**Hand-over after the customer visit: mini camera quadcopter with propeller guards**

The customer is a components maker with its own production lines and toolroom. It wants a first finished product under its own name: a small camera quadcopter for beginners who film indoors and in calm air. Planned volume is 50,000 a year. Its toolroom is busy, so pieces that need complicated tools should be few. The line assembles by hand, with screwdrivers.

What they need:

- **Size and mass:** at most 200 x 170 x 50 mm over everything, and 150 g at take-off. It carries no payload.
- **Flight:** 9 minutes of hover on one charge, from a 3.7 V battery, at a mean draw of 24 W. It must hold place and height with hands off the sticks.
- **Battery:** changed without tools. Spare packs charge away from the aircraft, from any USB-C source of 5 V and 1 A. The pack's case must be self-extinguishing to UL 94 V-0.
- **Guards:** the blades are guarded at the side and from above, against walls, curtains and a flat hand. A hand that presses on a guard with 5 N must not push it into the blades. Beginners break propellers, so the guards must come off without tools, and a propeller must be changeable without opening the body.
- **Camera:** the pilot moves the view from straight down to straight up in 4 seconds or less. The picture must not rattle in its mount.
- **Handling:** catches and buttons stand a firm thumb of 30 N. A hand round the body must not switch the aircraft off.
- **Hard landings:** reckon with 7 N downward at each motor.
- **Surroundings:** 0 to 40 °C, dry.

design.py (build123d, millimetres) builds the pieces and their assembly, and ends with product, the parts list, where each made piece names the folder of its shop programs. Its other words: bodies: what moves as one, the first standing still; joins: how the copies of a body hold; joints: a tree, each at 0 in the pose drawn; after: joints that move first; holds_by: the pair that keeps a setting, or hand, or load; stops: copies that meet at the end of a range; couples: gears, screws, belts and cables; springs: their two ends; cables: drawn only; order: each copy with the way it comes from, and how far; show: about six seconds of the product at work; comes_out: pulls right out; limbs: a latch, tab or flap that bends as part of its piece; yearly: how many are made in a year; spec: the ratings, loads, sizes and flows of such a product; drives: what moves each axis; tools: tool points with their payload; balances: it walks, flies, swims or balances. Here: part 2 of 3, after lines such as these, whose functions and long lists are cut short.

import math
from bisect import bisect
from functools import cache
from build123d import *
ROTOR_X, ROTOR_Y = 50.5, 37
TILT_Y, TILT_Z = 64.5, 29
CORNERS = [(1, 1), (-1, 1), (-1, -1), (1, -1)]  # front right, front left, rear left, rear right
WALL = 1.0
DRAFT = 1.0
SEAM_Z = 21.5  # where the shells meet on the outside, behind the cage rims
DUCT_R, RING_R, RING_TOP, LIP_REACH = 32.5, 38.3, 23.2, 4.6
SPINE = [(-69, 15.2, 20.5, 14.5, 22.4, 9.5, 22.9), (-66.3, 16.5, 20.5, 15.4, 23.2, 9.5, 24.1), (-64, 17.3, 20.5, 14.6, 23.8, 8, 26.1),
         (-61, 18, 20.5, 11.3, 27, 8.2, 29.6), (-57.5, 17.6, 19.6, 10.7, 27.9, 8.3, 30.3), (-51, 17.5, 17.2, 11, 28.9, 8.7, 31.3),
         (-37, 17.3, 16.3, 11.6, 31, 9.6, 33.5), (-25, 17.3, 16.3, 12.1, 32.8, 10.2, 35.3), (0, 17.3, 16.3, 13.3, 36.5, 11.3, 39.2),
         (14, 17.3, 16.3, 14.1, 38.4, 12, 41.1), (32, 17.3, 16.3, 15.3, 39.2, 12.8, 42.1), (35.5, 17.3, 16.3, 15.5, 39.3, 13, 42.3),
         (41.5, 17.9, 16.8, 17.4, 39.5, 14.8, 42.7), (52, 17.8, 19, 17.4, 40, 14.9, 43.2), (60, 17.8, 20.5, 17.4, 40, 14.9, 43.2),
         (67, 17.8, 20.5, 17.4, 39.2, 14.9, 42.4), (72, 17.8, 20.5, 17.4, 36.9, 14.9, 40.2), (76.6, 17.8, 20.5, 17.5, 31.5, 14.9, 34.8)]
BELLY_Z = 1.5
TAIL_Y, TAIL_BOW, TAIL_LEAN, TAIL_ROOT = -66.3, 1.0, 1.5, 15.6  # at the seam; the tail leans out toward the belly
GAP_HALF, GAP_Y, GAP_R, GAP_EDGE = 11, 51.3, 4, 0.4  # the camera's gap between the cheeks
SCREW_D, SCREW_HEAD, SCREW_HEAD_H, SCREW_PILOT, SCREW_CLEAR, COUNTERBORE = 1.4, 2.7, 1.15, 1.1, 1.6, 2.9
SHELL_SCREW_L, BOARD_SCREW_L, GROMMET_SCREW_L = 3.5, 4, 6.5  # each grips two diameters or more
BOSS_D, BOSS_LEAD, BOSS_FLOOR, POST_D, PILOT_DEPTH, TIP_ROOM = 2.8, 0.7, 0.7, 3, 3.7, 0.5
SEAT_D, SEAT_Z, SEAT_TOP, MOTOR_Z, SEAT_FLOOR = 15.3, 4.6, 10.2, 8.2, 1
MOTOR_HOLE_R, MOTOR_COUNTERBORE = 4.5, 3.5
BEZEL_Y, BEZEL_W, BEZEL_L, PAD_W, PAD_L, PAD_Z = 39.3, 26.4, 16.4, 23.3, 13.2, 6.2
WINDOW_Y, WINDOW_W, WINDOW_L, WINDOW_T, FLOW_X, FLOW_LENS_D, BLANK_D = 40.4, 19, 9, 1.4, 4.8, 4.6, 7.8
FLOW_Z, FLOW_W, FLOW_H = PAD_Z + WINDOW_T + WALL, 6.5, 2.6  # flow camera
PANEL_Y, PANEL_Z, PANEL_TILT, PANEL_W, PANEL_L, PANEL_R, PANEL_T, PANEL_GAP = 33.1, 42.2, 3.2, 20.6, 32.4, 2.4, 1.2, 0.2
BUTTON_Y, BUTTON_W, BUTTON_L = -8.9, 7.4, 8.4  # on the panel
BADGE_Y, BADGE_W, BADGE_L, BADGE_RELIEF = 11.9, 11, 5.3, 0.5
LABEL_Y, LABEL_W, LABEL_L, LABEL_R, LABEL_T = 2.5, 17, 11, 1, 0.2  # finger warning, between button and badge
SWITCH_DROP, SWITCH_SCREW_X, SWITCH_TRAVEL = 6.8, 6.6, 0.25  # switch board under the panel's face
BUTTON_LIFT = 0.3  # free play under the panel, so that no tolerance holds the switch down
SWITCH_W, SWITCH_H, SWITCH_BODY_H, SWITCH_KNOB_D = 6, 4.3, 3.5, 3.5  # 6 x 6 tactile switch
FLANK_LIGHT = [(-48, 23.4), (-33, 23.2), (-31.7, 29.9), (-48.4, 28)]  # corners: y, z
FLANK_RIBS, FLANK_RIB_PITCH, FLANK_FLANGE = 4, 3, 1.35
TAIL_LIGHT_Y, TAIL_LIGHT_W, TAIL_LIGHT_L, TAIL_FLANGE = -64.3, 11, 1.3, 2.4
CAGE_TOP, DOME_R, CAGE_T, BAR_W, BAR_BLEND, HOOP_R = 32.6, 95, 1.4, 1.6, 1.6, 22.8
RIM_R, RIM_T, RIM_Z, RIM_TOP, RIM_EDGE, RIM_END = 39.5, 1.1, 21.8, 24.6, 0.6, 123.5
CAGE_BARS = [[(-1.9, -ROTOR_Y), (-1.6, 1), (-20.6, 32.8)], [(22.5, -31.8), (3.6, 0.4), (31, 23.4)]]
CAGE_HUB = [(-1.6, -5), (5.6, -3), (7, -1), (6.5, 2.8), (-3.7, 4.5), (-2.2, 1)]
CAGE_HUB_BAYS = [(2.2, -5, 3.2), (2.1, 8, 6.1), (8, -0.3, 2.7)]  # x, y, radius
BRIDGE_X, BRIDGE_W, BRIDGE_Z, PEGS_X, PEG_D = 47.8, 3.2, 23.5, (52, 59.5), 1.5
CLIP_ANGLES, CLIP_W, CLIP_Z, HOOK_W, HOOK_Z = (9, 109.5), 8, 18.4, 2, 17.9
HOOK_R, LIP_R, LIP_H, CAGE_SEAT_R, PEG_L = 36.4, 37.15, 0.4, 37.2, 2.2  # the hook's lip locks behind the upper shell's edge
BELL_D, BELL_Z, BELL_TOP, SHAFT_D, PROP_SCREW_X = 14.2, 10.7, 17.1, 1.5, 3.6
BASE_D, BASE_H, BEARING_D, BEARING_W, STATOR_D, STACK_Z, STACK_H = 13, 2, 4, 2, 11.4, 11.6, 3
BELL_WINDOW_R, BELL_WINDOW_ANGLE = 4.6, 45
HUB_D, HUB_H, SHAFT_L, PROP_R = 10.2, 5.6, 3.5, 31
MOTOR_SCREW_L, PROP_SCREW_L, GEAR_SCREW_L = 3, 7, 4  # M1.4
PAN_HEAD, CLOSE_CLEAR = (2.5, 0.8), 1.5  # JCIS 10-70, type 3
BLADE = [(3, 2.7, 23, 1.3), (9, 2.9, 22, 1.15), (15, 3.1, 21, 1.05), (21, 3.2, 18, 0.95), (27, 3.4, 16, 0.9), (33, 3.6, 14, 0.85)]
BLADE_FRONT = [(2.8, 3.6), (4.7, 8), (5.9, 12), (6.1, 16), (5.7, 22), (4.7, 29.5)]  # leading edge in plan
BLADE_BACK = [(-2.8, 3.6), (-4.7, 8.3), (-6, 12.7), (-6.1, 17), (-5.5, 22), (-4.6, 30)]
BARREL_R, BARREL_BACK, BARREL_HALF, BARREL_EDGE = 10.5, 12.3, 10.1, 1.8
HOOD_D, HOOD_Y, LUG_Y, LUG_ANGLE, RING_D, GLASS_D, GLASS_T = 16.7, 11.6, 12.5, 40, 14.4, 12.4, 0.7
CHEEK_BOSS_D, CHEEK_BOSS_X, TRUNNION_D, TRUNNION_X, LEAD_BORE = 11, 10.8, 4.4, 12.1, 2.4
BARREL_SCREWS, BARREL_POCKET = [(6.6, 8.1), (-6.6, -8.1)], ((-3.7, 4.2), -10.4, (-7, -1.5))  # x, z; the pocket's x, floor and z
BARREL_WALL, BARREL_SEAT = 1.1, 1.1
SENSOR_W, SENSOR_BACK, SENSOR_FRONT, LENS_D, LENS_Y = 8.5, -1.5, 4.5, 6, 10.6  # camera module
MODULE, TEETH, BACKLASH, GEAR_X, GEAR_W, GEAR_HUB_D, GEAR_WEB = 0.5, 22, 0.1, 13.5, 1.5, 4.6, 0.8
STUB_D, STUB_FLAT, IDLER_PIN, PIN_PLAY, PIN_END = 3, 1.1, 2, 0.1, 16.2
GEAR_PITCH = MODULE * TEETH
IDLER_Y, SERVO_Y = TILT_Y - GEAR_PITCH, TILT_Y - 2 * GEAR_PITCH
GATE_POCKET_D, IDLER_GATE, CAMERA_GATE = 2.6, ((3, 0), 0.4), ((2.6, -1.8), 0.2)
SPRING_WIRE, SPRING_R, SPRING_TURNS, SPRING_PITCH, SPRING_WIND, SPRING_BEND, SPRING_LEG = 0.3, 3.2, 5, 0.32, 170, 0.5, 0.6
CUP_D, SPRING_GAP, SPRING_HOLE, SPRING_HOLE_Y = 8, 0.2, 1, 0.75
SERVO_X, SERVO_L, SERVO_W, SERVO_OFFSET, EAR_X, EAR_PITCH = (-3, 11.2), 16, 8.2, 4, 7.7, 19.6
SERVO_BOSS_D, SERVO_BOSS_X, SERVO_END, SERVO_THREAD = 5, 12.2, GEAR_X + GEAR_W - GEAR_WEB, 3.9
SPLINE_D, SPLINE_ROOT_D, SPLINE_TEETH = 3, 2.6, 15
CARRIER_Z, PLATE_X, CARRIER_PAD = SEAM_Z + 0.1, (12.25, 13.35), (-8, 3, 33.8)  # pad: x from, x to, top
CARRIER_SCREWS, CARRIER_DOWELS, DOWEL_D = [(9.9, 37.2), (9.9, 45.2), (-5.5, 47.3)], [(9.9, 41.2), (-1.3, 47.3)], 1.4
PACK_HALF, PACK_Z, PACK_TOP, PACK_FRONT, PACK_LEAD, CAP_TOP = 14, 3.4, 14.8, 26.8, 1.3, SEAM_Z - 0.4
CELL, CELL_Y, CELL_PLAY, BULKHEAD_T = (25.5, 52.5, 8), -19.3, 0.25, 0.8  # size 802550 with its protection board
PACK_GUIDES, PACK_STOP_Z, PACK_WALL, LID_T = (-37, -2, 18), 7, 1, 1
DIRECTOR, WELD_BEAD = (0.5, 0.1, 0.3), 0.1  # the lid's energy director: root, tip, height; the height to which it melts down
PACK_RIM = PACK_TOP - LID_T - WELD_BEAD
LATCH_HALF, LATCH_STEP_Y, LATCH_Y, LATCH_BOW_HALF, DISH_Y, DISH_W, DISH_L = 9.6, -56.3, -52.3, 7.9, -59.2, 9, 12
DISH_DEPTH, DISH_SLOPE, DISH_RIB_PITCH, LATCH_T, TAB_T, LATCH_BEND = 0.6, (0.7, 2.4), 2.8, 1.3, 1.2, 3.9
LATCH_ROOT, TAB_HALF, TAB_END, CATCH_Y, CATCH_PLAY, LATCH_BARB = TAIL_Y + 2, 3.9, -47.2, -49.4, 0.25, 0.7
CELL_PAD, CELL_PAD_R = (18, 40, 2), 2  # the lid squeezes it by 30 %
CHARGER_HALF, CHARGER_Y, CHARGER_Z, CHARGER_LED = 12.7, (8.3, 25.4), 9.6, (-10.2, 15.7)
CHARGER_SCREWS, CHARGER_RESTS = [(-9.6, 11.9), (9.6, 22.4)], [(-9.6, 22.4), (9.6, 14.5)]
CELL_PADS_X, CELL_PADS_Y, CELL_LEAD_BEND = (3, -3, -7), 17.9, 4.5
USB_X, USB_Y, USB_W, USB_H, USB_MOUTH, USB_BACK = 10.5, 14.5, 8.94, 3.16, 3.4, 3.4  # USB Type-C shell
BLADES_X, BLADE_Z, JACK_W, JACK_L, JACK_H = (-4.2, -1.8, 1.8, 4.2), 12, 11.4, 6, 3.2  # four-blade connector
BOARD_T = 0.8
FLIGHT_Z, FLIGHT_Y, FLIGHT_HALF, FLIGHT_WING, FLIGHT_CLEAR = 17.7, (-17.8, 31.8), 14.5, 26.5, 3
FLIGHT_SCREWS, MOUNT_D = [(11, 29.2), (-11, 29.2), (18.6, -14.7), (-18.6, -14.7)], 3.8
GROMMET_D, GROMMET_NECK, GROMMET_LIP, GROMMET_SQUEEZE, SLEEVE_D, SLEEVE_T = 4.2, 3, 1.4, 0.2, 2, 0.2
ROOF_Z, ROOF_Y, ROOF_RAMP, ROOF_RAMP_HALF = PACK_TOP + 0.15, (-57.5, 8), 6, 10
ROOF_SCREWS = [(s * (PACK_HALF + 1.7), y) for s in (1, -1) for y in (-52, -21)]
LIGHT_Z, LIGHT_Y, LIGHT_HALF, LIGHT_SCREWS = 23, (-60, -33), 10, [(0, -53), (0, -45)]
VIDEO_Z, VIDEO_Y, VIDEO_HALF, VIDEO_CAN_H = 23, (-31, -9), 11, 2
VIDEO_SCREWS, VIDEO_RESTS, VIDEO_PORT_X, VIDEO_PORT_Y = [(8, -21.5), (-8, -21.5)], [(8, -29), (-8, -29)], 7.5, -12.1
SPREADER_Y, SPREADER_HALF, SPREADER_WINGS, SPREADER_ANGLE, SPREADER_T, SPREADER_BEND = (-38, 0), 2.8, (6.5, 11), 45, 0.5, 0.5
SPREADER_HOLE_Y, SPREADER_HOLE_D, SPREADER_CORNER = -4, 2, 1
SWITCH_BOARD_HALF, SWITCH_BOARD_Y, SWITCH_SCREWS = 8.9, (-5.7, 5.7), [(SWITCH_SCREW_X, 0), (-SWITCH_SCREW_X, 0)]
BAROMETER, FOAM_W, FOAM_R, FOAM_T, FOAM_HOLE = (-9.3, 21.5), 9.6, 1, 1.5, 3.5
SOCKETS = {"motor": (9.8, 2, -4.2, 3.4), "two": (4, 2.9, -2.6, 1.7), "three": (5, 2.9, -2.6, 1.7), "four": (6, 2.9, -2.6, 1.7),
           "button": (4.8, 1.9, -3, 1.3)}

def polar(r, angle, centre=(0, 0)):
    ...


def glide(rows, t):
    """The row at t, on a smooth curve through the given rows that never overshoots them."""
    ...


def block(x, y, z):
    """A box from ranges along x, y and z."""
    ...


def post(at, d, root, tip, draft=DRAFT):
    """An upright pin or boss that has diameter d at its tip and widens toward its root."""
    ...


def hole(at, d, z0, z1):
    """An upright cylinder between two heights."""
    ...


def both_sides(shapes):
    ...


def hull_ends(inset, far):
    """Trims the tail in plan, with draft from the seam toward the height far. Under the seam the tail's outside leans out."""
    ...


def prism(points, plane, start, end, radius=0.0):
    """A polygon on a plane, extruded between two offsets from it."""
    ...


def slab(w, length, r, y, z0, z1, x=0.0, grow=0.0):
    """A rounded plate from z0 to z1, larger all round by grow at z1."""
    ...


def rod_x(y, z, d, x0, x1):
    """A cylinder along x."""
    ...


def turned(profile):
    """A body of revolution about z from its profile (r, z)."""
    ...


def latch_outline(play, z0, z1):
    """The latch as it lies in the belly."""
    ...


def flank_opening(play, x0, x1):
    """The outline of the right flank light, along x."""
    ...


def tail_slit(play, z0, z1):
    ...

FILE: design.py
# ---------------------------------------------------------------- cages and propellers
@cache
def make_cage():
    """One cage covers both ducts of a side; the origin lies midway between its rotors."""
    centre, inner = (0, ROTOR_Y), RIM_R - RIM_T
    notch = math.sqrt(inner ** 2 - ROTOR_Y ** 2) + 5.2
    with BuildSketch() as hub:
        Polygon(*CAGE_HUB, align=None)
        for x, y, r in CAGE_HUB_BAYS:
            with Locations((x, y)):
                Circle(r, mode=Mode.SUBTRACT)
    with BuildSketch() as border:  # the rim's room round the outside of the duct, and the bridge over the waist
        with Locations(centre):
            Circle(RIM_R + 2)
            Circle(inner, mode=Mode.SUBTRACT)
        Polygon(centre, *[polar(80, a, centre) for a in (-72, 0, 60, RIM_END)], align=None, mode=Mode.INTERSECT)
        with Locations((CAGE_BARS[0][0][0], 0)):
            Rectangle(notch + 3, BRIDGE_W, align=(Align.MIN, Align.CENTER))
    with BuildSketch() as plan:
        with Locations(centre):
            Circle(HOOP_R + BAR_W / 2)
            Circle(HOOP_R - BAR_W / 2, mode=Mode.SUBTRACT)
        for bar in CAGE_BARS:
            for a, b in zip(bar, bar[1:]):
                run = Vector(*b) - Vector(*a)
                with Locations(Location(Vector(*centre) + Vector(*a) + run / 2, math.degrees(math.atan2(run.Y, run.X)))):
                    Rectangle(run.length + 0.3, BAR_W)
        add(border.sketch)
        Rectangle(100, 20, align=(Align.CENTER, Align.MAX), mode=Mode.SUBTRACT)
        # The bars are blended into hoop, rim and bridge
        reach = lambda v: math.dist((v.X, v.Y), centre)
        fillet([v for v in plan.vertices() if abs(reach(v) - HOOP_R) < BAR_W or (abs(v.Y - BRIDGE_W / 2) < 0.01 and v.X < 0)
                or (abs(reach(v) - inner) < 0.01 and v.Y > BRIDGE_W and v.X > CAGE_BARS[0][2][0])], BAR_BLEND)
        with Locations(centre):
            add(hub.sketch)
    with BuildPart() as half:
        # Dome and rim, cut to the plan
        with BuildSketch(Plane((*centre, 0), x_dir=(-1, 0, 0), z_dir=(0, 1, 0))) as section:
            with Locations((0, CAGE_TOP - DOME_R)):
                Circle(DOME_R)
                Circle(DOME_R - CAGE_T, mode=Mode.SUBTRACT)
            Rectangle(inner, 2 * CAGE_TOP, align=Align.MIN, mode=Mode.INTERSECT)
            Polygon((inner + 0.1, RIM_Z), (RIM_R, RIM_Z), (RIM_R, RIM_TOP), (inner - 0.2, RIM_TOP), align=None)
            fillet(section.vertices().group_by(Axis.X)[-1].sort_by(Axis.Y)[-1], RIM_EDGE)
        revolve(axis=Axis((*centre, 0), (0, 0, 1)))
        add(block((-9, notch - 0.7), (-9, BRIDGE_W), (0, BRIDGE_Z + 0.05)), mode=Mode.SUBTRACT)
        extrude(plan.sketch, amount=2 * CAGE_TOP, mode=Mode.INTERSECT)
        # A seat under the end of each bar stands on the ring, and keeps the hooks drawn up
        ends = [Vector(*end).normalized() * CAGE_SEAT_R + Vector(*centre) for end in (CAGE_BARS[0][2], *CAGE_BARS[1][::2])]
        add([hole((end.X, end.Y), BAR_W - 0.3, RING_TOP, RING_TOP + 1) for end in ends])
        # Clips: a tab with a hook that snaps under the upper shell's edge and locks behind it; pressed down, it lets go
        band = turned([(inner + 0.2, CLIP_Z), (RIM_R - 0.1, CLIP_Z), (RIM_R - 0.03, RIM_Z + 0.3), (inner + 0.14, RIM_Z + 0.3)])
        tab = band & prism([(-CLIP_W / 2, RIM_Z + 0.2), (-CLIP_W / 2, RIM_Z - 1.2), (-HOOK_W, CLIP_Z), (HOOK_W, CLIP_Z),
                            (CLIP_W / 2, RIM_Z - 1.2), (CLIP_W / 2, RIM_Z + 0.2)], Plane.YZ, 30, 45)
        hook = prism([(inner + 0.7, SEAM_Z), (inner + 0.7, HOOK_Z), (inner, HOOK_Z), (HOOK_R, SEAM_Z - 0.7), (HOOK_R, SEAM_Z + LIP_H),
                      (LIP_R - 0.05, SEAM_Z + LIP_H), (LIP_R, SEAM_Z)], Plane.XZ, -HOOK_W / 2, HOOK_W / 2)
        with Locations(*[Location((*centre, 0), a) for a in CLIP_ANGLES]):
            add([tab, hook])
    with BuildPart() as cage:
        add(half.part)
        mirror(about=Plane.XZ)
        # Bridge over the waist. Two pegs under it locate the cage
        add(block((BRIDGE_X - ROTOR_X, notch + 0.3), (0.1 - BRIDGE_W / 2, BRIDGE_W / 2 - 0.1), (BRIDGE_Z, RIM_TOP - 0.05)))
        for x in PEGS_X:
            tip, neck, top = RING_TOP - PEG_L, RING_TOP + 0.02, BRIDGE_Z + 0.3
            add(turned([(0, tip), (PEG_D / 2 - 0.3, tip), (PEG_D / 2, tip + 0.3), (PEG_D / 2, neck), (PEG_D - 0.2, neck), (PEG_D - 0.2, top),
                        (0, top)]).moved(Location((x - ROTOR_X, 0, 0))))
    return cage.part


def blade_sheet(lower, upper, half=7.5):
    """A twisted, cambered sheet along +y, from lower to upper times the blade's thickness about its middle."""
    def point(u, side, r, z, pitch, thick):
        camber, thinning = 0.5 * (0.4 - u * u), 1 - 0.6 * u * u * (abs(side) < 1)
        return Vector(u * half, r, z + u * half * math.tan(math.radians(pitch)) + camber + side * thick * thinning)
    sections = []
    for row in BLADE:
        top, bottom = (Edge.make_three_point_arc(*(point(u, side, *row) for u in (-1, 0, 1))) for side in (upper, lower))
        sections.append(Wire([top, Edge.make_line(top @ 1, bottom @ 1), bottom, Edge.make_line(bottom @ 0, top @ 0)]))
    return Solid.make_loft(sections)


@cache
def make_propeller_cw():
    """Three blades on a hub that sits on the motor's bell."""
    with BuildPart() as blade:
        with BuildSketch(Plane.XY.offset(-3)) as plan:
            with BuildLine():
                front, back = Spline(BLADE_FRONT), Spline(BLADE_BACK)
                ThreePointArc(front @ 1, (0, PROP_R), back @ 1)
                Line(front @ 0, back @ 0)
            make_face()
            fillet(plan.vertices().sort_by(Axis.Y)[-2:], 1.8)
        extrude(amount=15)
        add(blade_sheet(-0.5, 0.5), mode=Mode.INTERSECT)
    with BuildPart() as propeller:
        add(turned([(0, 0), (HUB_D / 2 + 0.1, 0), (HUB_D / 2, HUB_H - 0.2), (HUB_D / 2 - 0.2, HUB_H), (0, HUB_H)]))
        add([blade.part.solid().rotate(Axis.Z, 120 * k) for k in range(3)])
        # The hub is cored from below, either side of the web that takes shaft and screws
        sides = [prism([(s * 1.6, -1), (s * 6, -1), (s * 6, HUB_H), (s * 1.8, HUB_H)], Plane.YZ, -6, 6) for s in (1, -1)]
        cores = [post((0, 0), HUB_D - 2.4, -1, HUB_H - 1.2) & side for side in sides]
        bore = turned([(0, -1), (SHAFT_D / 2 + 0.3, -1), (SHAFT_D / 2 + 0.3, 0), (SHAFT_D / 2 + 0.02, 0.3),
                       (SHAFT_D / 2 + 0.02, HUB_H), (0, HUB_H)])
        add([*cores, bore, *[hole((s * PROP_SCREW_X, 0), CLOSE_CLEAR, -1, HUB_H) for s in (1, -1)]], mode=Mode.SUBTRACT)
    return propeller.part


def make_propeller_ccw():
    with BuildPart() as propeller:
        add(make_propeller_cw())
        mirror(about=Plane.YZ, mode=Mode.REPLACE)
    return propeller.part


# ---------------------------------------------------------------- camera barrel, round the tilt axis
def rod_y(x, z, d, y0, y1, draft=0.0):
    """A pin along y that has diameter d at y1."""
    plane, length = Plane((x, y0, z), z_dir=(0, y1 - y0, 0)), abs(y1 - y0)
    if draft:
        return Solid.make_cone(d / 2 + length * math.tan(math.radians(draft)), d / 2, length, plane)
    return Solid.make_cylinder(d / 2, length, plane)


def drafted_width(half, way):
    """A slab about x = 0 that narrows along y by the draft."""
    lean = 15 * math.tan(math.radians(DRAFT))
    return prism([(half, 0), (half - lean, way * 15), (lean - half, way * 15), (-half, 0)], Plane.XY, -15, 15)


def barrel_half(way, wall=0.0):
    """The front (1) or rear (-1) half of the drum as a solid."""
    with BuildPart() as drum:
        with BuildSketch(Plane.YZ):
            with BuildLine():
                if way > 0:
                    ThreePointArc((0, wall - BARREL_R), (BARREL_R - wall, 0), (0, BARREL_R - wall))
                else:
                    EllipticalCenterArc((0, 0), BARREL_BACK - wall, BARREL_R - wall, start_angle=90, arc_size=180)
                Line((0, wall - BARREL_R), (0, BARREL_R - wall))
            make_face()
        extrude(amount=15, both=True)
        add(drafted_width(BARREL_HALF - wall, way), mode=Mode.INTERSECT)
        fillet([e for e in drum.edges() if e.geom_type != GeomType.LINE], BARREL_EDGE - wall)
    return drum.part.solid()


def trunnion_half(way):
    discs = rod_x(0, 0, CHEEK_BOSS_D, -15, 15) & drafted_width(CHEEK_BOSS_X, way)
    return [discs, rod_x(0, 0, TRUNNION_D, -TRUNNION_X, 0) & drafted_width(15, way)]


@cache
def make_camera_front():
    """The half of the barrel that carries the lens hood and the driven trunnion."""
    with BuildPart() as front:
        add([barrel_half(1), *trunnion_half(1), rod_y(0, 0, HOOD_D, 0, HOOD_Y, DRAFT)])
        for s in (1, -1):  # the hood's two lugs
            sector = prism([(0, 0), polar(s * 15, 90 - LUG_ANGLE), polar(s * 15, 90 + LUG_ANGLE)], Plane.XZ, -20, 0)
            add(rod_y(0, 0, HOOD_D - 0.05, HOOD_Y - 0.1, LUG_Y, DRAFT) & sector)
        # Inside: a socket for the camera module and two screw bosses
        room = barrel_half(1, BARREL_WALL).fuse(rod_y(0, 0, HOOD_D - 2.4 * WALL, 0, HOOD_Y - 2 * WALL, DRAFT))
        socket = Location((0, 0, 0), (-90, 0, 0)) * slab(SENSOR_W + 2.5, SENSOR_W + 2.5, 1, 0, 2, 11, grow=0.15)
        add(room.cut(socket, *[rod_y(x, z, POST_D + 0.2, 10, -1, 0.5) for x, z in BARREL_SCREWS]), mode=Mode.SUBTRACT)
        add([block((-SENSOR_W / 2 - 0.1, SENSOR_W / 2 + 0.1), (0, SENSOR_FRONT), (-SENSOR_W / 2 - 0.1, SENSOR_W / 2 + 0.1)),
             rod_y(0, 0, LENS_D + 0.2, 15, 9.5),
             rod_y(0, 0, SENSOR_W - 0.6, 0, 9.5, DRAFT), rod_y(0, 0, RING_D + 0.2, 15, HOOD_Y - 0.9), rod_x(0, 0, LEAD_BORE, -15, -8),
             *[rod_y(x, z, SCREW_PILOT, -1, BOARD_SCREW_L - BARREL_SEAT + TIP_ROOM) for x, z in BARREL_SCREWS]], mode=Mode.SUBTRACT)
        # The driven trunnion, whose stub runs in the carrier and is flatted for the gear
        stub = rod_x(0, 0, STUB_D, TRUNNION_X, PIN_END - 0.1)
        stub = stub.chamfer(0.3, None, stub.edges().sort_by(Axis.X)[-1:]).cut(block((GEAR_X - 0.1, 20), (STUB_FLAT, 3), (-3, 3)))
        add([rod_x(0, 0, TRUNNION_D, CHEEK_BOSS_X + 0.05, TRUNNION_X),
             rod_x(0, 0, TRUNNION_D, BARREL_HALF - 0.5, TRUNNION_X) & drafted_width(15, 1), stub])
    return front.part


def barrel_pocket(grow):
    (x0, x1), floor, (z0, z1) = BARREL_POCKET
    return block((x0 - grow, x1 + grow), (-15, floor + grow), (z0 - grow, z1 + grow))


def barrel_scallops():
    return [rod_y(x, z, COUNTERBORE, -15, -BARREL_SEAT, 0.5) for x, z in BARREL_SCREWS]


@cache
def make_camera_rear():
    """The half of the barrel that takes the screws' heads."""
    with BuildPart() as rear:
        add([barrel_half(-1), *trunnion_half(-1)])
        # Inside: two screw bosses
        bosses = [rod_y(x, z, COUNTERBORE + 2, -14, 1, 0.5) for x, z in BARREL_SCREWS]
        add(barrel_half(-1, BARREL_WALL).cut(*bosses, barrel_pocket(BARREL_WALL)), mode=Mode.SUBTRACT)
        add([*barrel_scallops(), barrel_pocket(0), *[rod_y(x, z, SCREW_CLEAR, -5, 1) for x, z in BARREL_SCREWS],
             rod_x(0, 0, LEAD_BORE, -15, -8)], mode=Mode.SUBTRACT)
    return rear.part


def make_lens_ring():
    with BuildPart() as ring:
        add(turned([(GLASS_D / 2 + 0.08, 0), (RING_D / 2, 0), (RING_D / 2, 1), (GLASS_D / 2 + 0.08, 1)]))
    return ring.part


def make_cover_glass():
    with BuildPart() as glass:
        Cylinder(GLASS_D / 2, GLASS_T, align=(Align.CENTER, Align.CENTER, Align.MIN))
    return glass.part


# ---------------------------------------------------------------- top panel, button and windows
@cache
def make_top_panel():
    """Its face lies on z = 0."""
    with BuildPart() as panel:
        with BuildSketch():
            RectangleRounded(PANEL_W, PANEL_L, PANEL_R)
            with Locations((0, BUTTON_Y)):
                RectangleRounded(BUTTON_W + 0.4, BUTTON_L + 0.4, 1.4, mode=Mode.SUBTRACT)
        extrude(amount=-PANEL_T)
        chamfer(panel.faces().sort_by(Axis.Z)[-1].outer_wire().edges(), 0.2)
        add(slab(BADGE_W + 1, BADGE_L + 0.6, 1.6, BADGE_Y - 0.2, -PANEL_T - BADGE_RELIEF, -PANEL_T))
        with BuildSketch(Plane((0, BADGE_Y, 0))):  # the badge's sunken frame
            RectangleRounded(BADGE_W, BADGE_L, 1.4)
            RectangleRounded(BADGE_W - 1.2, BADGE_L - 1.2, 0.8, mode=Mode.SUBTRACT)
        extrude(amount=-BADGE_RELIEF, mode=Mode.SUBTRACT)
        for s in (1, -1):  # bosses for the switch board
            add(post((s * SWITCH_SCREW_X, BUTTON_Y), POST_D, -PANEL_T, -SWITCH_DROP))
            add(hole((s * SWITCH_SCREW_X, BUTTON_Y), SCREW_PILOT, -SWITCH_DROP, -PANEL_T), mode=Mode.SUBTRACT)
    return panel.part


def make_warning_label():
    """A printed film on the top panel, which warns to keep fingers out of the propellers."""
    with BuildPart() as label:
        with BuildSketch():
            RectangleRounded(LABEL_W, LABEL_L, LABEL_R)
        extrude(amount=LABEL_T)
    return label.part


def make_power_button():
    """It lies flush, so that a hand round the fuselage doesn't press it."""
    under = SWITCH_H - SWITCH_DROP + 0.02
    with BuildPart() as button:
        with BuildSketch(Plane.XY.offset(under)):  # flange that keeps it under the panel
            RectangleRounded(BUTTON_W + 1.8, BUTTON_L + 1.8, 1.6)
        extrude(amount=-under - PANEL_T - BUTTON_LIFT)
        with BuildSketch(Plane.XY.offset(under)):
            RectangleRounded(BUTTON_W, BUTTON_L, 1.2)
        extrude(amount=-under)
        chamfer(button.edges().group_by(Axis.Z)[-1], 0.3)
    return button.part


def flank_x(y, z):
    foot_x, foot_z, shoulder_x, shoulder_z, *_ = glide(SPINE, y)
    return foot_x + (shoulder_x - foot_x) * (z - foot_z) / (shoulder_z - foot_z)

def flank_plane(out):
    """The plane of the right flank at its light, moved outward along x."""
    (y0, z0), (y1, z1), (_, z2), (_, z3) = FLANK_LIGHT
    a, b, c = (Vector(flank_x(y, z) + out, y, z) for y, z in ((y0, (z0 + z3) / 2), (y1, z1), (y1, z2)))
    return Plane(a, x_dir=(b + c) / 2 - a, z_dir=(b - a).cross(c - a))


def flank_slice(inner, outer):
    """A layer parallel to the flank, between two distances from it along x."""
    reach = (outer - inner) * flank_plane(0).z_dir.X
    return flank_plane(inner) * block((-10, 30), (-15, 15), (0, reach))


@cache
def make_flank_light_right():
    """A fluted lens that is set in from inside."""
    middle = (FLANK_LIGHT[1][0] - FLANK_LIGHT[0][0]) / 2
    with BuildPart() as light:
        add(flank_opening(0.1, 5, 20) & flank_slice(-2.5, 0.35))
        # Flange behind the wall
        add(flank_opening(-0.5, 5, 20).moved(Location((0, 0, -0.9))) & flank_slice(-2.5, -FLANK_FLANGE))
        for k in range(FLANK_RIBS):
            along = middle + FLANK_RIB_PITCH * (k - (FLANK_RIBS - 1) / 2)
            flute = [(0, 0.1), (1.8, 0.6), (-1.8, 0.6)]
            add(flank_plane(0) * prism([(u + along, w) for u, w in flute], Plane.XZ, -10, 10), mode=Mode.SUBTRACT)
    return light.part


def make_flank_light_left():
    with BuildPart() as light:
        add(make_flank_light_right())
        mirror(about=Plane.YZ, mode=Mode.REPLACE)
    return light.part


def tail_slice(lower, upper):
    """A layer parallel to the tail's slope, between two heights over it."""
    ends = [(y, glide(SPINE, y)[-1]) for y in (TAIL_LIGHT_Y - 2, TAIL_LIGHT_Y + 2)]
    return prism([(y, z + lower) for y, z in ends] + [(y, z + upper) for y, z in ends[::-1]], Plane.YZ, -10, 10)


def make_tail_light():
    with BuildPart() as light:
        add(tail_slit(0.1, 15, 35) & tail_slice(-TAIL_FLANGE - WALL, -0.35))
        # Flange under the wall
        flange = slab(TAIL_LIGHT_W + 1.4, TAIL_LIGHT_L + 0.4, 0.4, TAIL_LIGHT_Y + 0.45, 15, 35)
        add(flange & tail_slice(-TAIL_FLANGE - WALL, -TAIL_FLANGE))
    return light.part


def make_downward_window():
    """An oval with a hole for the flow camera and a blank circle beside it."""
    with BuildPart() as window:
        with BuildSketch():
            SlotOverall(WINDOW_W, WINDOW_L)
            with Locations((FLOW_X, 0)):
                Circle(FLOW_LENS_D / 2 + 0.1, mode=Mode.SUBTRACT)
        extrude(amount=WINDOW_T)
        with BuildSketch():
            with Locations((-WINDOW_W / 2 + WINDOW_L / 2, 0)):
                Circle(BLANK_D / 2)
        extrude(amount=0.4, mode=Mode.SUBTRACT)
    return window.part


# ---------------------------------------------------------------- tilt drive
def gear_outline():
    """Involute spur gear, 20 degree pressure angle, with a tooth on +y."""
    pitch, pressure = GEAR_PITCH / 2, math.radians(20)
    base, root, tip = pitch * math.cos(pressure), pitch - 1.25 * MODULE, pitch + MODULE
    involute = lambda r: math.tan(math.acos(base / r)) - math.acos(base / r)
    half = lambda r: math.degrees(((math.pi * MODULE - BACKLASH) / 2) / (2 * pitch) + involute(pitch) - involute(r))
    with BuildSketch() as gear:
        with BuildLine():
            for k in range(TEETH):
                at = 90 + 360 * k / TEETH
                for s in (-1, 1):
                    Line(polar(root, at + s * half(base)), polar(base, at + s * half(base)))
                    ThreePointArc(*[polar(r, at + s * half(r)) for r in (base, pitch, tip)])
                Line(polar(tip, at - half(tip)), polar(tip, at + half(tip)))
                Line(polar(root, at + half(base)), polar(root, at + 360 / TEETH - half(base)))
        make_face()
    return gear.sketch


def spline_outline(play):
    """The servo's serration, with a tooth on +y."""
    step = 360 / SPLINE_TEETH
    corners = [polar((d + play) / 2, 90 + step * (k + t)) for k in range(SPLINE_TEETH)
               for d, t in ((SPLINE_D, -0.12), (SPLINE_D, 0.12), (SPLINE_ROOT_D, 0.38), (SPLINE_ROOT_D, 0.62))]
    with BuildSketch() as spline:
        Polygon(*corners, align=None)
    return spline.sketch


def make_camera_gear():
    """A cup that houses the spring. The flat carries the torque, and adhesive keeps it on its stub."""
    back, hub, (gate, sunk) = PIN_END - GEAR_X, GEAR_HUB_D / 2, CAMERA_GATE
    with BuildPart() as gear:
        extrude(gear_outline(), amount=GEAR_W)
        add([hole((0, 0), CUP_D + 1.6, GEAR_W, back), hole((0, 0), GEAR_HUB_D, -0.1, 0)])
        add([turned([(hub, 0), (CUP_D / 2, 0), (CUP_D / 2, back - GEAR_WEB), (hub, back - GEAR_WEB)]),
             hole((SPRING_R, SPRING_HOLE_Y), SPRING_HOLE, 0, back), hole(gate, GATE_POCKET_D, back - sunk, back)], mode=Mode.SUBTRACT)
        with BuildSketch():
            Circle(STUB_D / 2 + 0.03)
            with Locations((0, STUB_FLAT + 1.03)):
                Rectangle(STUB_D, 2, mode=Mode.SUBTRACT)
        extrude(amount=back, both=True, mode=Mode.SUBTRACT)
    return gear.part


def make_servo_gear():
    """The servo's screw draws it on to the spline."""
    hub = GEAR_X - SERVO_BOSS_X - 0.1
    with BuildPart() as gear:
        extrude(gear_outline(), amount=GEAR_W)
        add(hole((0, 0), GEAR_HUB_D, -hub, 0))
        extrude(Pos(0, 0, -hub) * spline_outline(0.02), amount=hub + GEAR_W - GEAR_WEB, mode=Mode.SUBTRACT)
        add(hole((0, 0), CLOSE_CLEAR, 0, GEAR_W), mode=Mode.SUBTRACT)
    return gear.part


def make_idler_gear():
    bore, (gate, sunk) = (IDLER_PIN + PIN_PLAY) / 2, IDLER_GATE
    with BuildPart() as gear:
        extrude(gear_outline(), amount=GEAR_W)
        add(hole((0, 0), IDLER_PIN + 2, GEAR_W, GEAR_W + 1.3))  # this hub runs against the cheek
        add([turned([(0, 0), (bore + 0.3, 0), (bore, 0.3), (bore, 4), (0, 4)]), hole(gate, GATE_POCKET_D, 0, sunk)], mode=Mode.SUBTRACT)
    return gear.part


def make_tilt_spring():
    """As it sits with the camera level; z = 0 is the carrier's face. One leg hooks into the carrier, the other into the gear."""
    top = SPRING_GAP + SPRING_TURNS * SPRING_PITCH
    with BuildPart() as spring:
        with BuildLine() as wire:
            coil = Helix(SPRING_PITCH, SPRING_TURNS * SPRING_PITCH, SPRING_R, center=(0, 0, SPRING_GAP))
            for end, way, z in ((0, -1, SPRING_GAP), (1, 1, top)):
                knee = Vector(SPRING_R, way * SPRING_BEND, z + way * SPRING_BEND)
                arc = TangentArc(coil @ end, knee, tangent=(coil % end) * way)
                Line(knee, knee + (arc % 1) * SPRING_LEG)
        path = wire.wire()
        with BuildSketch(Plane(path @ 0, z_dir=path % 0)):
            Circle(SPRING_WIRE / 2)
        sweep(path=path)
    return spring.part


EARS_Y = [SERVO_Y - SERVO_OFFSET + s * EAR_PITCH / 2 for s in (1, -1)]
SPRING_ANCHOR = (TILT_Y - SPRING_HOLE_Y, TILT_Z - SPRING_R)


@cache
def make_camera_carrier():
    """The bracket behind the barrel. Its side plate bears servo, idler and barrel, so that the teeth's forces stay within it."""
    (x0, x1, top), (inner, outer) = CARRIER_PAD, PLATE_X
    rear, front, nose, floor = EARS_Y[1] - 1.55, EARS_Y[0] + 1.55, TILT_Y + SPRING_R + 1.2, CARRIER_Z + WALL
    with BuildPart() as carrier:
        with BuildSketch(Plane.XY.offset(CARRIER_Z)):
            Polygon((EAR_X - 0.2, rear), (outer, rear), (outer, SERVO_Y - 6), (GEAR_X + GEAR_W, SERVO_Y - 4), (GEAR_X + GEAR_W, nose),
                    (inner, nose), (inner, front + 2), (inner - 2, front), (x1, front), (x1, GAP_Y), (x0, GAP_Y), (x0, front - 5),
                    (x1, front - 5), (EAR_X - 0.2, front - 9), align=None)
            with Locations(*CARRIER_SCREWS):
                Circle(SCREW_CLEAR / 2, mode=Mode.SUBTRACT)
            with Locations(*CARRIER_DOWELS):
                Circle(DOWEL_D / 2 + 0.05, mode=Mode.SUBTRACT)
        extrude(amount=WALL)
        # The pad that shows behind the barrel
        add(slab(x1 - x0, 1.1, 0.3, GAP_Y - 0.15, top, CARRIER_Z, (x0 + x1) / 2, grow=0.13))
        # Side plate, a saddle that pilots the servo's boss, and two pillars for its ears
        plate = prism([(rear, floor), (nose, floor), (nose - 0.2, TILT_Z + 4.2), (IDLER_Y - 2, TILT_Z + 4.2), (EARS_Y[0], TILT_Z + 2.4),
                       (rear + 0.15, TILT_Z + 2.4)], Plane.YZ, 0, outer)
        add([plate & prism([(inner, floor), (20, floor), (20, 40), (inner + 0.17, 40)], Plane.XZ, -80, 0),
             slab(1.5, 9, 0.2, SERVO_Y, TILT_Z + 1.5, floor, SERVO_X[1] + 1, grow=0.08)])
        slot = (SERVO_BOSS_D + PIN_PLAY) / 2
        mouth = [(SERVO_Y - slot, TILT_Z), (SERVO_Y + slot, TILT_Z), (SERVO_Y + slot + 0.3, TILT_Z + 3), (SERVO_Y - slot - 0.3, TILT_Z + 3)]
        add([rod_x(SERVO_Y, TILT_Z, 2 * slot, 0, 20), prism(mouth, Plane.YZ, 0, 20)], mode=Mode.SUBTRACT)
        for y in EARS_Y:
            add(slab(outer - EAR_X - 0.5, BOSS_D, 0.2, y, TILT_Z + 2, floor, (EAR_X + outer - 0.4) / 2, grow=0.08))
            add(rod_x(y, TILT_Z, SCREW_PILOT, 0, 20), mode=Mode.SUBTRACT)
        # The barrel's bearing, the spring's anchor and the idler's pin
        add([rod_x(TILT_Y, TILT_Z, STUB_D + PIN_PLAY, 0, 20), rod_x(*SPRING_ANCHOR, SPRING_HOLE, 0, 20)], mode=Mode.SUBTRACT)
        pin = rod_x(IDLER_Y, TILT_Z, IDLER_PIN, outer, PIN_END)
        add(pin.chamfer(0.3, None, pin.edges().sort_by(Axis.X)[-1:]))
    return carrier.part


def make_servo_case():
    """Round its output axis."""
    middle = -SERVO_OFFSET
    with BuildPart() as case:
        add(block(SERVO_X, (middle - SERVO_L / 2, middle + SERVO_L / 2), (-SERVO_W / 2, SERVO_W / 2)))
        fillet(case.edges().filter_by(Axis.X), 0.8)
        with BuildSketch(Plane.YZ.offset(EAR_X - 1)):
            with Locations((middle, 0)):
                RectangleRounded(EAR_PITCH + 3, SERVO_W - 2.4, 1)
                with GridLocations(EAR_PITCH, 0, 2, 1):
                    Circle(SCREW_CLEAR / 2, mode=Mode.SUBTRACT)
        extrude(amount=1)
        add(rod_x(0, 0, SERVO_BOSS_D, SERVO_X[1], SERVO_BOSS_X))
        add(rod_x(0, 0, SPLINE_D + 0.1, EAR_X, 20), mode=Mode.SUBTRACT)
    return case.part


def make_servo_output():
    with BuildPart() as shaft:
        add(rod_x(0, 0, SPLINE_D, EAR_X + 0.05, SERVO_BOSS_X))
        extrude(Location((SERVO_BOSS_X, 0, 0), (0, 90, 0)) * spline_outline(0), amount=SERVO_END - SERVO_BOSS_X)
        add(rod_x(0, 0, SCREW_D, SERVO_END - SERVO_THREAD, 20), mode=Mode.SUBTRACT)
    return shaft.part


# ---------------------------------------------------------------- battery
BULKHEADS_Y = [CELL_Y + s * (CELL[1] / 2 + CELL_PLAY + BULKHEAD_T / 2) for s in (-1, 1)]


def pack_nose(inset):
    """The room for the pack, whose nose is chamfered all round so that it finds its mouth."""
    def section(y, less):
        x, low, high = PACK_HALF - inset - less, PACK_Z + inset + less, PACK_TOP + PACK_LEAD / 2 - less
        return Wire.make_polygon([(-x, y, low), (x, y, low), (x, y, high), (-x, y, high)])
    lead, front = PACK_LEAD - 0.6 * inset, PACK_FRONT - inset
    return Solid.make_loft([section(TAIL_Y - 5, -1), section(front - lead - 1, -1), section(front + 0.5, lead + 0.5)], ruled=True)


def latch_window():
    """The opening in the tray's floor into which the latch gives way; a bulkhead shuts it off from the cell."""
    window = block((-LATCH_HALF - 0.3, LATCH_HALF + 0.3), (TAIL_Y, BULKHEADS_Y[0] - BULKHEAD_T / 2 - 0.15), (BELLY_Z + LATCH_T, PACK_Z + 2))
    return window & hull_ends(WALL, -5)


def usb_notch():
    return block((PACK_HALF - 2, PACK_HALF + 1), (USB_Y - 4.6, USB_Y + 4.6), (CHARGER_Z + BOARD_T - 0.1, 20))


def jack_notch():
    return block((-JACK_W / 2 - 0.15, JACK_W / 2 + 0.15), (PACK_FRONT - 2, PACK_FRONT + 1), (CHARGER_Z + BOARD_T - 0.1, 20))


def latch_dish(z, wider=0.0, shorter=0.0):
    """The thumb's dish, or the swelling behind it. It runs out gently toward the latch's root, which must bend."""
    with BuildPart() as dish:
        for rise in (0, 1):
            with BuildSketch(Plane((0, DISH_Y, z + rise * DISH_DEPTH))):
                Ellipse(DISH_W / 2 + wider - rise * DISH_SLOPE[0], DISH_L / 2 - shorter - rise * DISH_SLOPE[1])
        loft()
    return dish.part


@cache
def make_battery_tray():
    """The pack's case, with its tail cap and latch."""
    rim, floor, back = PACK_RIM, PACK_Z + WALL, TAIL_Y + 0.5
    tab, hook, barb = PACK_Z + TAB_T, CATCH_Y + CATCH_PLAY, PACK_Z - 0.1 - LATCH_BARB
    length, middle = PACK_FRONT - back, (PACK_FRONT + back) / 2
    with BuildPart() as latch:  # a tongue that springs from the tail cap
        add(latch_outline(0, BELLY_Z, BELLY_Z + LATCH_T) & hull_ends(0, -5))
        add(latch_dish(BELLY_Z + LATCH_T, 0.3, 0.4))
        add(latch_outline(0, BELLY_Z + 0.5, tab) & block((-TAB_HALF, TAB_HALF), (LATCH_Y - 2.2, 0), (0, tab)))
        add(prism([(LATCH_Y - 2, PACK_Z), (hook, PACK_Z), (hook, barb), (hook + 0.6, barb), (TAB_END, PACK_Z + 0.1), (TAB_END, tab),
                   (LATCH_Y - 2, tab)], Plane.YZ, -TAB_HALF, TAB_HALF))
        add([slab(5, 0.7, 0.7, 0, 0, PACK_Z).rotate(Axis.Z, 90).moved(Location((s * (TAB_HALF + 0.4), LATCH_Y - 1, 0))) for s in (1, -1)],
            mode=Mode.SUBTRACT)
    with BuildPart() as dish:  # the thumb's dish, crossed by three ribs
        add(latch_dish(BELLY_Z))
        with Locations(*[(0, DISH_Y + 0.3 + k * DISH_RIB_PITCH, BELLY_Z) for k in (-1, 0, 1)]):
            Box(DISH_W + 2, 0.9, 3, mode=Mode.SUBTRACT)
    with BuildPart() as tray:
        add(slab(2 * PACK_HALF - 0.2, length - 0.2, 0.5, middle, PACK_Z, rim, grow=0.1) & pack_nose(0))
        # Tail cap, which follows the tail's bow, and the root of the latch under it
        cap = prism([(-LATCH_HALF, BELLY_Z + 0.5), (LATCH_HALF, BELLY_Z + 0.5), (LATCH_HALF, PACK_Z), (PACK_HALF - 0.05, PACK_Z),
                     (PACK_HALF + 0.05, rim), (PACK_HALF - 0.05, CAP_TOP),
                     (0.05 - PACK_HALF, CAP_TOP), (-PACK_HALF - 0.05, rim), (0.05 - PACK_HALF, PACK_Z), (-LATCH_HALF, PACK_Z)],
                    Plane.XZ, 60, 72)
        cap = (cap & hull_ends(0, -5)).cut(hull_ends(WALL, -5)).solid()
        add(cap.chamfer(0.4, None, cap.edges().group_by(Axis.Z)[-1].filter_by(GeomType.LINE, reverse=True).sort_by(Axis.Y)[-1:]))
        # Inside: bosses for the charger board, and a bulkhead at each end of the cell, the front one slotted for its leads
        slots = [slab(1.7, 3, 0.2, BULKHEADS_Y[1], floor, PACK_TOP, x, grow=0.15) for x in CELL_PADS_X]
        stops = [slab(2 * PACK_HALF, BULKHEAD_T, 0.1, y, rim, PACK_Z, grow=0.1).cut(*slots) for y in BULKHEADS_Y]
        room = slab(2 * (PACK_HALF - PACK_WALL) - 0.2, length - 0.2, 0.4, middle - PACK_WALL, floor, rim + 0.01, grow=0.1)
        room = room & hull_ends(WALL, -5) & pack_nose(PACK_WALL)
        add(room.cut(*stops, *[post(at, POST_D, PACK_Z, CHARGER_Z) for at in CHARGER_SCREWS + CHARGER_RESTS]), mode=Mode.SUBTRACT)
        add([latch_window(), usb_notch(), jack_notch(), *[hole(at, SCREW_PILOT, CHARGER_Z - PILOT_DEPTH, 12) for at in CHARGER_SCREWS]],
            mode=Mode.SUBTRACT)
        add(latch.part.cut(dish.part))
    return tray.part


def make_battery_lid():
    """It is welded by ultrasound to the tray's rim and rear bulkhead."""
    (root, tip, high), under, back = DIRECTOR, PACK_TOP - LID_T, TAIL_Y + WALL + 0.3
    rest = BELLY_Z + LATCH_T + DISH_DEPTH + (DISH_Y - 0.45 - LATCH_ROOT) * math.tan(math.radians(LATCH_BEND))
    with BuildPart() as lid:
        with BuildSketch(Plane.XY.offset(under)):
            with Locations((0, (PACK_FRONT + TAIL_Y - 3) / 2)):
                Rectangle(2 * PACK_HALF, PACK_FRONT - TAIL_Y + 3)
        extrude(amount=LID_T)
        chamfer(lid.edges().group_by(Axis.Z)[-1], 0.3)
        add(hull_ends(WALL + 0.4, 50) & pack_nose(0), mode=Mode.INTERSECT)
        add(hole(CHARGER_LED, 1.5, under, PACK_TOP), mode=Mode.SUBTRACT)  # window for the charging light
        with BuildSketch(Plane.XY.offset(under)):  # lips that locate it for welding
            with Locations(*[(s * (PACK_HALF - PACK_WALL - 0.6), y) for s in (1, -1) for y in (LATCH_Y, CELL_Y, 1)]):
                Rectangle(1, 6)
            with Locations((0, back + 0.7), (-PACK_HALF + 5, PACK_FRONT - PACK_WALL - 0.6)):
                Rectangle(5, 1)
        extrude(amount=-1)
        # A rib whose tooth stops the latch behind the thumb
        wide, heel = PACK_HALF - PACK_WALL - 0.3, PACK_Z + WALL + 1
        half = [(TAB_HALF, rest), (TAB_HALF + 1.5, heel), (wide - 0.2, heel + 2), (wide, under)]
        add(prism(half + [(-x, z) for x, z in half[::-1]], Plane.XZ, 50, 70) & slab(30, 0.9, 0.2, DISH_Y, rest, under, grow=0.1))
        # The energy director, drawn as moulded: the part of it that melts in the weld reaches into the tray
        ridge = lambda u: [(u - root / 2, under), (u - tip / 2, under - high), (u + tip / 2, under - high), (u + root / 2, under)]
        side = PACK_HALF - PACK_WALL / 2
        add([prism(ridge(s * side), Plane.XZ, PACK_LEAD - PACK_FRONT, -TAIL_Y - 3).cut(usb_notch()) for s in (1, -1)])
        add([prism(ridge(BULKHEADS_Y[0]), Plane.YZ, -side, side),
             *both_sides([prism(ridge(PACK_FRONT - PACK_WALL / 2), Plane.YZ, JACK_W / 2 + 0.5, PACK_HALF - PACK_LEAD - 0.3)])])
    return lid.part


def make_cell():
    """A pouch with rounded long edges."""
    with BuildPart() as cell:
        Box(*CELL, align=(Align.CENTER, Align.CENTER, Align.MIN))
        fillet(cell.edges().filter_by(Axis.Y), 1.5)
    return cell.part


def make_cell_pad():
    with BuildPart() as pad:
        with BuildSketch():
            RectangleRounded(*CELL_PAD[:2], CELL_PAD_R)
        extrude(amount=CELL_PAD[2])
    return pad.part


@cache
def make_battery_roof():
    """The top of the battery's tunnel, which carries the light board and the video module"""
    with BuildPart() as roof:
        with BuildSketch(Plane.XY.offset(ROOF_Z)):
            with Locations((0, sum(ROOF_Y) / 2)):
                RectangleRounded(2 * PACK_HALF + 1.4, ROOF_Y[1] - ROOF_Y[0], 2)
            with Locations(*ROOF_SCREWS):
                Circle(1.9)
                Circle(SCREW_CLEAR / 2, mode=Mode.SUBTRACT)
            with Locations((0, -3)):
                RectangleRounded(20, 15, 3, mode=Mode.SUBTRACT)
            with Locations((0, -37)):
                RectangleRounded(20, 9, 3, mode=Mode.SUBTRACT)
            with Locations((-7, -49.5), (7, -49.5)):
                RectangleRounded(6, 11, 2.5, mode=Mode.SUBTRACT)
        extrude(amount=WALL)
        add(block((-10, 10), (FLIGHT_Y[0] + 0.6, FLIGHT_Y[0] + 1.6), (ROOF_Z + WALL, FLIGHT_Z - 0.6)))  # stop under the floating board
        # A ramp leads the pack's nose down from the tall mouth
        y, z, thick = ROOF_Y[0] - ROOF_RAMP, ROOF_Z + ROOF_RAMP, 1.4 * WALL
        add(prism([(ROOF_Y[0], ROOF_Z), (y, z), (y, z + thick), (ROOF_Y[0] + thick, ROOF_Z)], Plane.YZ, -ROOF_RAMP_HALF, ROOF_RAMP_HALF))
        add([post(at, POST_D - 0.8, ROOF_Z + WALL, VIDEO_Z) for at in VIDEO_RESTS])
        for places, top in ((LIGHT_SCREWS, LIGHT_Z), (VIDEO_SCREWS, VIDEO_Z)):
            add([post(at, POST_D, ROOF_Z + WALL, top) for at in places])
            add([hole(at, SCREW_PILOT, top - PILOT_DEPTH, top) for at in places], mode=Mode.SUBTRACT)
    return roof.part


# ---------------------------------------------------------------- boards
def flight_outline():
    with BuildSketch() as outline:
        with Locations((0, sum(FLIGHT_Y) / 2)):
            Rectangle(2 * FLIGHT_HALF, FLIGHT_Y[1] - FLIGHT_Y[0])
        Rectangle(2 * FLIGHT_WING, -2 * FLIGHT_Y[0])
        with Locations(*[(sx * ROTOR_X, sy * ROTOR_Y) for sx, sy in CORNERS]):
            Circle(DUCT_R + FLIGHT_CLEAR, mode=Mode.SUBTRACT)
        fillet(outline.vertices(), 1)
    return outline.sketch


def board(outline, holes, d):
    with BuildPart() as plate:
        extrude(outline, amount=BOARD_T)
        add([hole(at, d, 0, BOARD_T) for at in holes], mode=Mode.SUBTRACT)
    return plate.part


def rounded_outline(half, y):
    with BuildSketch() as outline:
        with Locations((0, sum(y) / 2)):
            RectangleRounded(2 * half, y[1] - y[0], 1)
    return outline.sketch


def make_flight_board():
    return board(flight_outline(), FLIGHT_SCREWS, GROMMET_NECK)


def make_charger_board():
    return board(rounded_outline(CHARGER_HALF, CHARGER_Y), CHARGER_SCREWS, SCREW_CLEAR)


def make_light_board():
    return board(rounded_outline(LIGHT_HALF, LIGHT_Y), LIGHT_SCREWS, SCREW_CLEAR)


def make_switch_board():
    return board(rounded_outline(SWITCH_BOARD_HALF, SWITCH_BOARD_Y), SWITCH_SCREWS, SCREW_CLEAR)


def make_barometer_foam():
    """A dry cover of open cells, against light and draught."""
    with BuildPart() as foam:
        with BuildSketch():
            RectangleRounded(FOAM_W, FOAM_W, FOAM_R)
        extrude(amount=FOAM_T)
    return foam.part


def make_barometer_collar():
    """It is sticky on both faces, stands round the sensor and holds the cover 0.5 over its port."""
    with BuildPart() as collar:
        add(make_barometer_foam())
        Cylinder(FOAM_HOLE / 2, 2 * FOAM_T, mode=Mode.SUBTRACT)
    return collar.part


def make_heat_spreader():
    """Its floor lies on z = 0. With it the video module sheds its watt from 28 cm2, at some 28 K over the air inside."""
    (rear, front), bend = SPREADER_Y, SPREADER_BEND + SPREADER_T
    with BuildPart() as spreader:
        with BuildSketch(Plane.XZ.offset(-front)):
            with BuildLine():
                knee = JernArc((SPREADER_HALF, 0), (1, 0), bend, SPREADER_ANGLE)
                wing = Line(knee @ 1, knee @ 1 + (knee % 1) * SPREADER_WINGS[1])
                up = Vector(*polar(SPREADER_T, 90 + SPREADER_ANGLE))
                inside = RadiusArc((SPREADER_HALF, SPREADER_T), knee @ 1 + up, -SPREADER_BEND)
                Polyline(wing @ 1, wing @ 1 + up, inside @ 1)
                Polyline(inside @ 0, (0, SPREADER_T), (0, 0), knee @ 0)
            make_face()
        extrude(amount=front - rear)
        with BuildSketch(Plane(((knee @ 1).X, 0, (knee @ 1).Y), x_dir=((knee % 1).X, 0, (knee % 1).Y), z_dir=(up.X, 0, up.Y))):
            Polygon((SPREADER_WINGS[0], rear), (SPREADER_WINGS[1], rear), (SPREADER_WINGS[1], front), align=None)
        extrude(amount=1, both=True, mode=Mode.SUBTRACT)
        fillet([e for e in spreader.edges() if e.length < 2 * SPREADER_T and e.center().X > SPREADER_WINGS[0]], SPREADER_CORNER)
        mirror(about=Plane.YZ)
        add(hole((0, SPREADER_HOLE_Y), SPREADER_HOLE_D, 0, SPREADER_T), mode=Mode.SUBTRACT)  # pilots the strip in the die
    return spreader.part


# ---------------------------------------------------------------- bought parts
def make_motor_base():
    """Motors stand on z = 0 with their leads toward +x."""
    tube = BELL_TOP - MOTOR_Z - 1.7
    with BuildPart() as base:
        add(turned([(BEARING_D / 2, 0), (BASE_D / 2 - 0.3, 0), (BASE_D / 2, 0.3), (BASE_D / 2, BASE_H), (BEARING_D / 2 + 0.5, BASE_H),
                    (BEARING_D / 2 + 0.5, tube), (BEARING_D / 2, tube),
                    (BEARING_D / 2, tube - BEARING_W), (1.5, tube - BEARING_W), (1.5, 0.6 + BEARING_W), (BEARING_D / 2, 0.6 + BEARING_W)]))
        add([hole(polar(MOTOR_HOLE_R, 60 + 120 * k), SCREW_D, 0, BASE_H) for k in range(3)], mode=Mode.SUBTRACT)
        add(block((BASE_D / 2 - 1.6, BASE_D), (-1.4, 1.4), (0, BASE_H)), mode=Mode.SUBTRACT)
    return base.part


def make_motor_stator():
    low, bore = STACK_Z - MOTOR_Z, BEARING_D / 2 + 0.5
    with BuildPart() as stator:
        with BuildSketch(Plane.XY.offset(low)):
            Circle(STATOR_D / 2)
            Circle(STATOR_D / 2 - 0.5, mode=Mode.SUBTRACT)
            with PolarLocations(STATOR_D / 2, 9, 20):
                Rectangle(2, 0.9, mode=Mode.SUBTRACT)
            Circle(bore + 0.7)
            with PolarLocations(STATOR_D / 2 - 1.5, 9):
                Rectangle(2.6, 1)
            Circle(bore, mode=Mode.SUBTRACT)
        extrude(amount=STACK_H)
        with PolarLocations(STATOR_D / 2 - 1.5, 9):
            with Locations((0, 0, low + STACK_H / 2)):
                Box(1.5, 2.2, STACK_H + 1.3)
    return stator.part


def make_motor_bearing():
    """681X ball bearing, 1.5 x 4 x 2."""
    with BuildPart() as bearing:
        bore, out = SHAFT_D / 2 + 0.01, BEARING_D / 2
        face = [(bore, 0), (bore + 0.35, 0), (bore + 0.35, 0.15), (out - 0.35, 0.15), (out - 0.35, 0), (out, 0)]
        add(turned(face + [(r, BEARING_W - z) for r, z in face[::-1]]))
    return bearing.part


def make_motor_bell():
    """Bell, shaft and the clip under the lower bearing."""
    skirt, top, outer, shaft = BELL_Z - MOTOR_Z, BELL_TOP - MOTOR_Z, BELL_D / 2, SHAFT_D / 2
    with BuildPart() as bell:
        add(turned([(0, 0.1), (shaft, 0.1), (shaft, 0.3), (1.4, 0.3), (1.4, 0.55), (shaft, 0.55), (shaft, top - 1.65), (1.1, top - 1.65),
                    (1.1, top - 1.6), (outer - 0.4, top - 1.6), (outer - 0.4, skirt), (outer, skirt), (outer, top - 0.7),
                    (outer - 0.7, top), (shaft, top), (shaft, top + SHAFT_L - 0.3), (shaft - 0.3, top + SHAFT_L),
                    (0, top + SHAFT_L)]))
        with BuildSketch(Plane.XY.offset(top)):
            with GridLocations(2 * PROP_SCREW_X, 0, 2, 1):
                Circle(SCREW_D / 2)
            with PolarLocations(BELL_WINDOW_R, 4, BELL_WINDOW_ANGLE):  # cooling windows
                RectangleRounded(2.6, 3.2, 0.9)
        extrude(amount=-1.6, mode=Mode.SUBTRACT)
    return bell.part


def make_motor_magnets():
    with BuildPart() as magnets:
        with BuildSketch(Plane.XY.offset(STACK_Z - MOTOR_Z - 0.4)):
            Circle(BELL_D / 2 - 0.4)
            Circle(STATOR_D / 2 + 0.2, mode=Mode.SUBTRACT)
            with PolarLocations(STATOR_D / 2 + 0.2, 12):
                Rectangle(1.2, 0.4, mode=Mode.SUBTRACT)
        extrude(amount=STACK_H + 0.8)
    return magnets.part


def cross_screw(length, head, high, point):
    """A pan head screw with a cross recess; it bears on z = 0."""
    r = SCREW_D / 2
    with BuildPart() as screw:
        add(turned([(0, -length), (r - point / 2, -length), (r, point - length), (r, 0), (head / 2, 0), (head / 2, 0.55 * high),
                    (0.35 * head, high), (0, high)]))
        with BuildSketch(Plane.XY.offset(high)):
            Rectangle(0.55 * head, 0.3)
            Rectangle(0.3, 0.55 * head)
        extrude(amount=-0.55 * high, mode=Mode.SUBTRACT)
    return screw.part


def make_shell_screw():
    return cross_screw(SHELL_SCREW_L, SCREW_HEAD, SCREW_HEAD_H, 1.1)


def make_board_screw():
    return cross_screw(BOARD_SCREW_L, SCREW_HEAD, SCREW_HEAD_H, 1.1)


def make_grommet_screw():
    return cross_screw(GROMMET_SCREW_L, SCREW_HEAD, SCREW_HEAD_H, 1.1)

def make_motor_screw():
    return cross_screw(MOTOR_SCREW_L, *PAN_HEAD, 0.2)


def make_gear_screw():
    return cross_screw(GEAR_SCREW_L, *PAN_HEAD, 0.2)


def make_propeller_screw():
    return cross_screw(PROP_SCREW_L, *PAN_HEAD, 0.2)


def make_grommet():
    """Its lips are drawn free, so they reach into the post and the sleeve's flange."""
    bore, neck, lip, free = SLEEVE_D / 2, GROMMET_NECK / 2, GROMMET_D / 2, GROMMET_LIP + GROMMET_SQUEEZE
    with BuildPart() as grommet:
        add(turned([(bore, -free), (lip, -free), (lip, 0), (neck, 0), (neck, BOARD_T), (lip, BOARD_T), (lip, BOARD_T + free),
                    (bore, BOARD_T + free)]))
    return grommet.part


def make_grommet_sleeve():
    """The screw clamps this sleeve on the post, and not the rubber."""
    bore, out, top = SLEEVE_D / 2 - SLEEVE_T, SLEEVE_D / 2, BOARD_T + GROMMET_LIP
    with BuildPart() as sleeve:
        add(turned([(bore, -GROMMET_LIP), (out, -GROMMET_LIP), (out, top), (2 * out, top), (2 * out, top + SLEEVE_T),
                    (bore, top + SLEEVE_T)]))
    return sleeve.part


def make_camera_module():
    half = SENSOR_W / 2
    with BuildPart() as module:
        add([block((-half, half), (SENSOR_BACK, SENSOR_FRONT), (-half, half)), rod_y(0, 0, SENSOR_W - 1, SENSOR_FRONT, 9),
             rod_y(0, 0, LENS_D, 9, LENS_Y)])
        add(Solid.make_cone(LENS_D / 2 - 0.7, 1.2, 0.7, Plane((0, LENS_Y, 0), z_dir=(0, -1, 0))), mode=Mode.SUBTRACT)
        add(Solid.make_sphere(1.4, Plane((0, LENS_Y - 1.6, 0))))
    return module.part


def make_flow_camera():
    nose = PAD_Z + 0.2 - FLOW_Z
    with BuildPart() as module:
        Box(FLOW_W, FLOW_W, FLOW_H, align=(Align.CENTER, Align.CENTER, Align.MIN))
        add(turned([(0, 0), (0, nose + 0.15), (0.6, nose + 0.25), (1, nose + 0.6), (FLOW_LENS_D / 2 - 0.5, nose), (FLOW_LENS_D / 2, nose),
                    (FLOW_LENS_D / 2, 0)]))
    return module.part


def make_video_module():
    with BuildPart() as module:
        add(board(rounded_outline(VIDEO_HALF, VIDEO_Y), VIDEO_SCREWS, SCREW_CLEAR))
        add(block((-5.5, 5.5), (VIDEO_Y[0] + 2, VIDEO_Y[1] - 7), (BOARD_T, BOARD_T + VIDEO_CAN_H)))  # shield can
        add(block((-2.6, 2.6), (VIDEO_Y[1] - 4, VIDEO_Y[1] - 0.5), (BOARD_T, BOARD_T + 1.8)))  # socket for the flow camera's flex
    return module.part


def make_switch_body():
    side, reach = SWITCH_W / 2, SWITCH_W / 2 + 1.5
    leg = [(side - 0.3, 1), (side - 0.3, 1.3), (side + 0.7, 1.3), (side + 0.7, 0.3), (reach, 0.3), (reach, 0),
           (side + 0.4, 0), (side + 0.4, 1)]
    with BuildPart() as body:
        Box(SWITCH_W, SWITCH_W, SWITCH_BODY_H, align=(Align.CENTER, Align.CENTER, Align.MIN))
        add(both_sides([prism(leg, Plane.XZ, y - 0.35, y + 0.35) for y in (-2.25, 2.25)]))
        add(hole((0, 0), SWITCH_KNOB_D + 0.2, SWITCH_BODY_H - 0.8 - SWITCH_TRAVEL, 5), mode=Mode.SUBTRACT)
    return body.part


def make_switch_knob():
    with BuildPart() as knob:
        add(hole((0, 0), SWITCH_KNOB_D, SWITCH_BODY_H - 0.8, SWITCH_H))
    return knob.part


def plug_nose(kind, tight=0.0):
    """What a plug and its socket share; a rib on top keys them. The mouth looks toward -y."""
    wide, high, mouth, back = SOCKETS[kind]
    key = block((0.2, 0.9), (mouth, back - 1.2), (0.4, high - 0.35))
    half = wide / 2 - 0.7 + tight / 2
    return block((-half, half), (mouth, back - 1.2), (0.4, high - 0.7)).fuse(key)
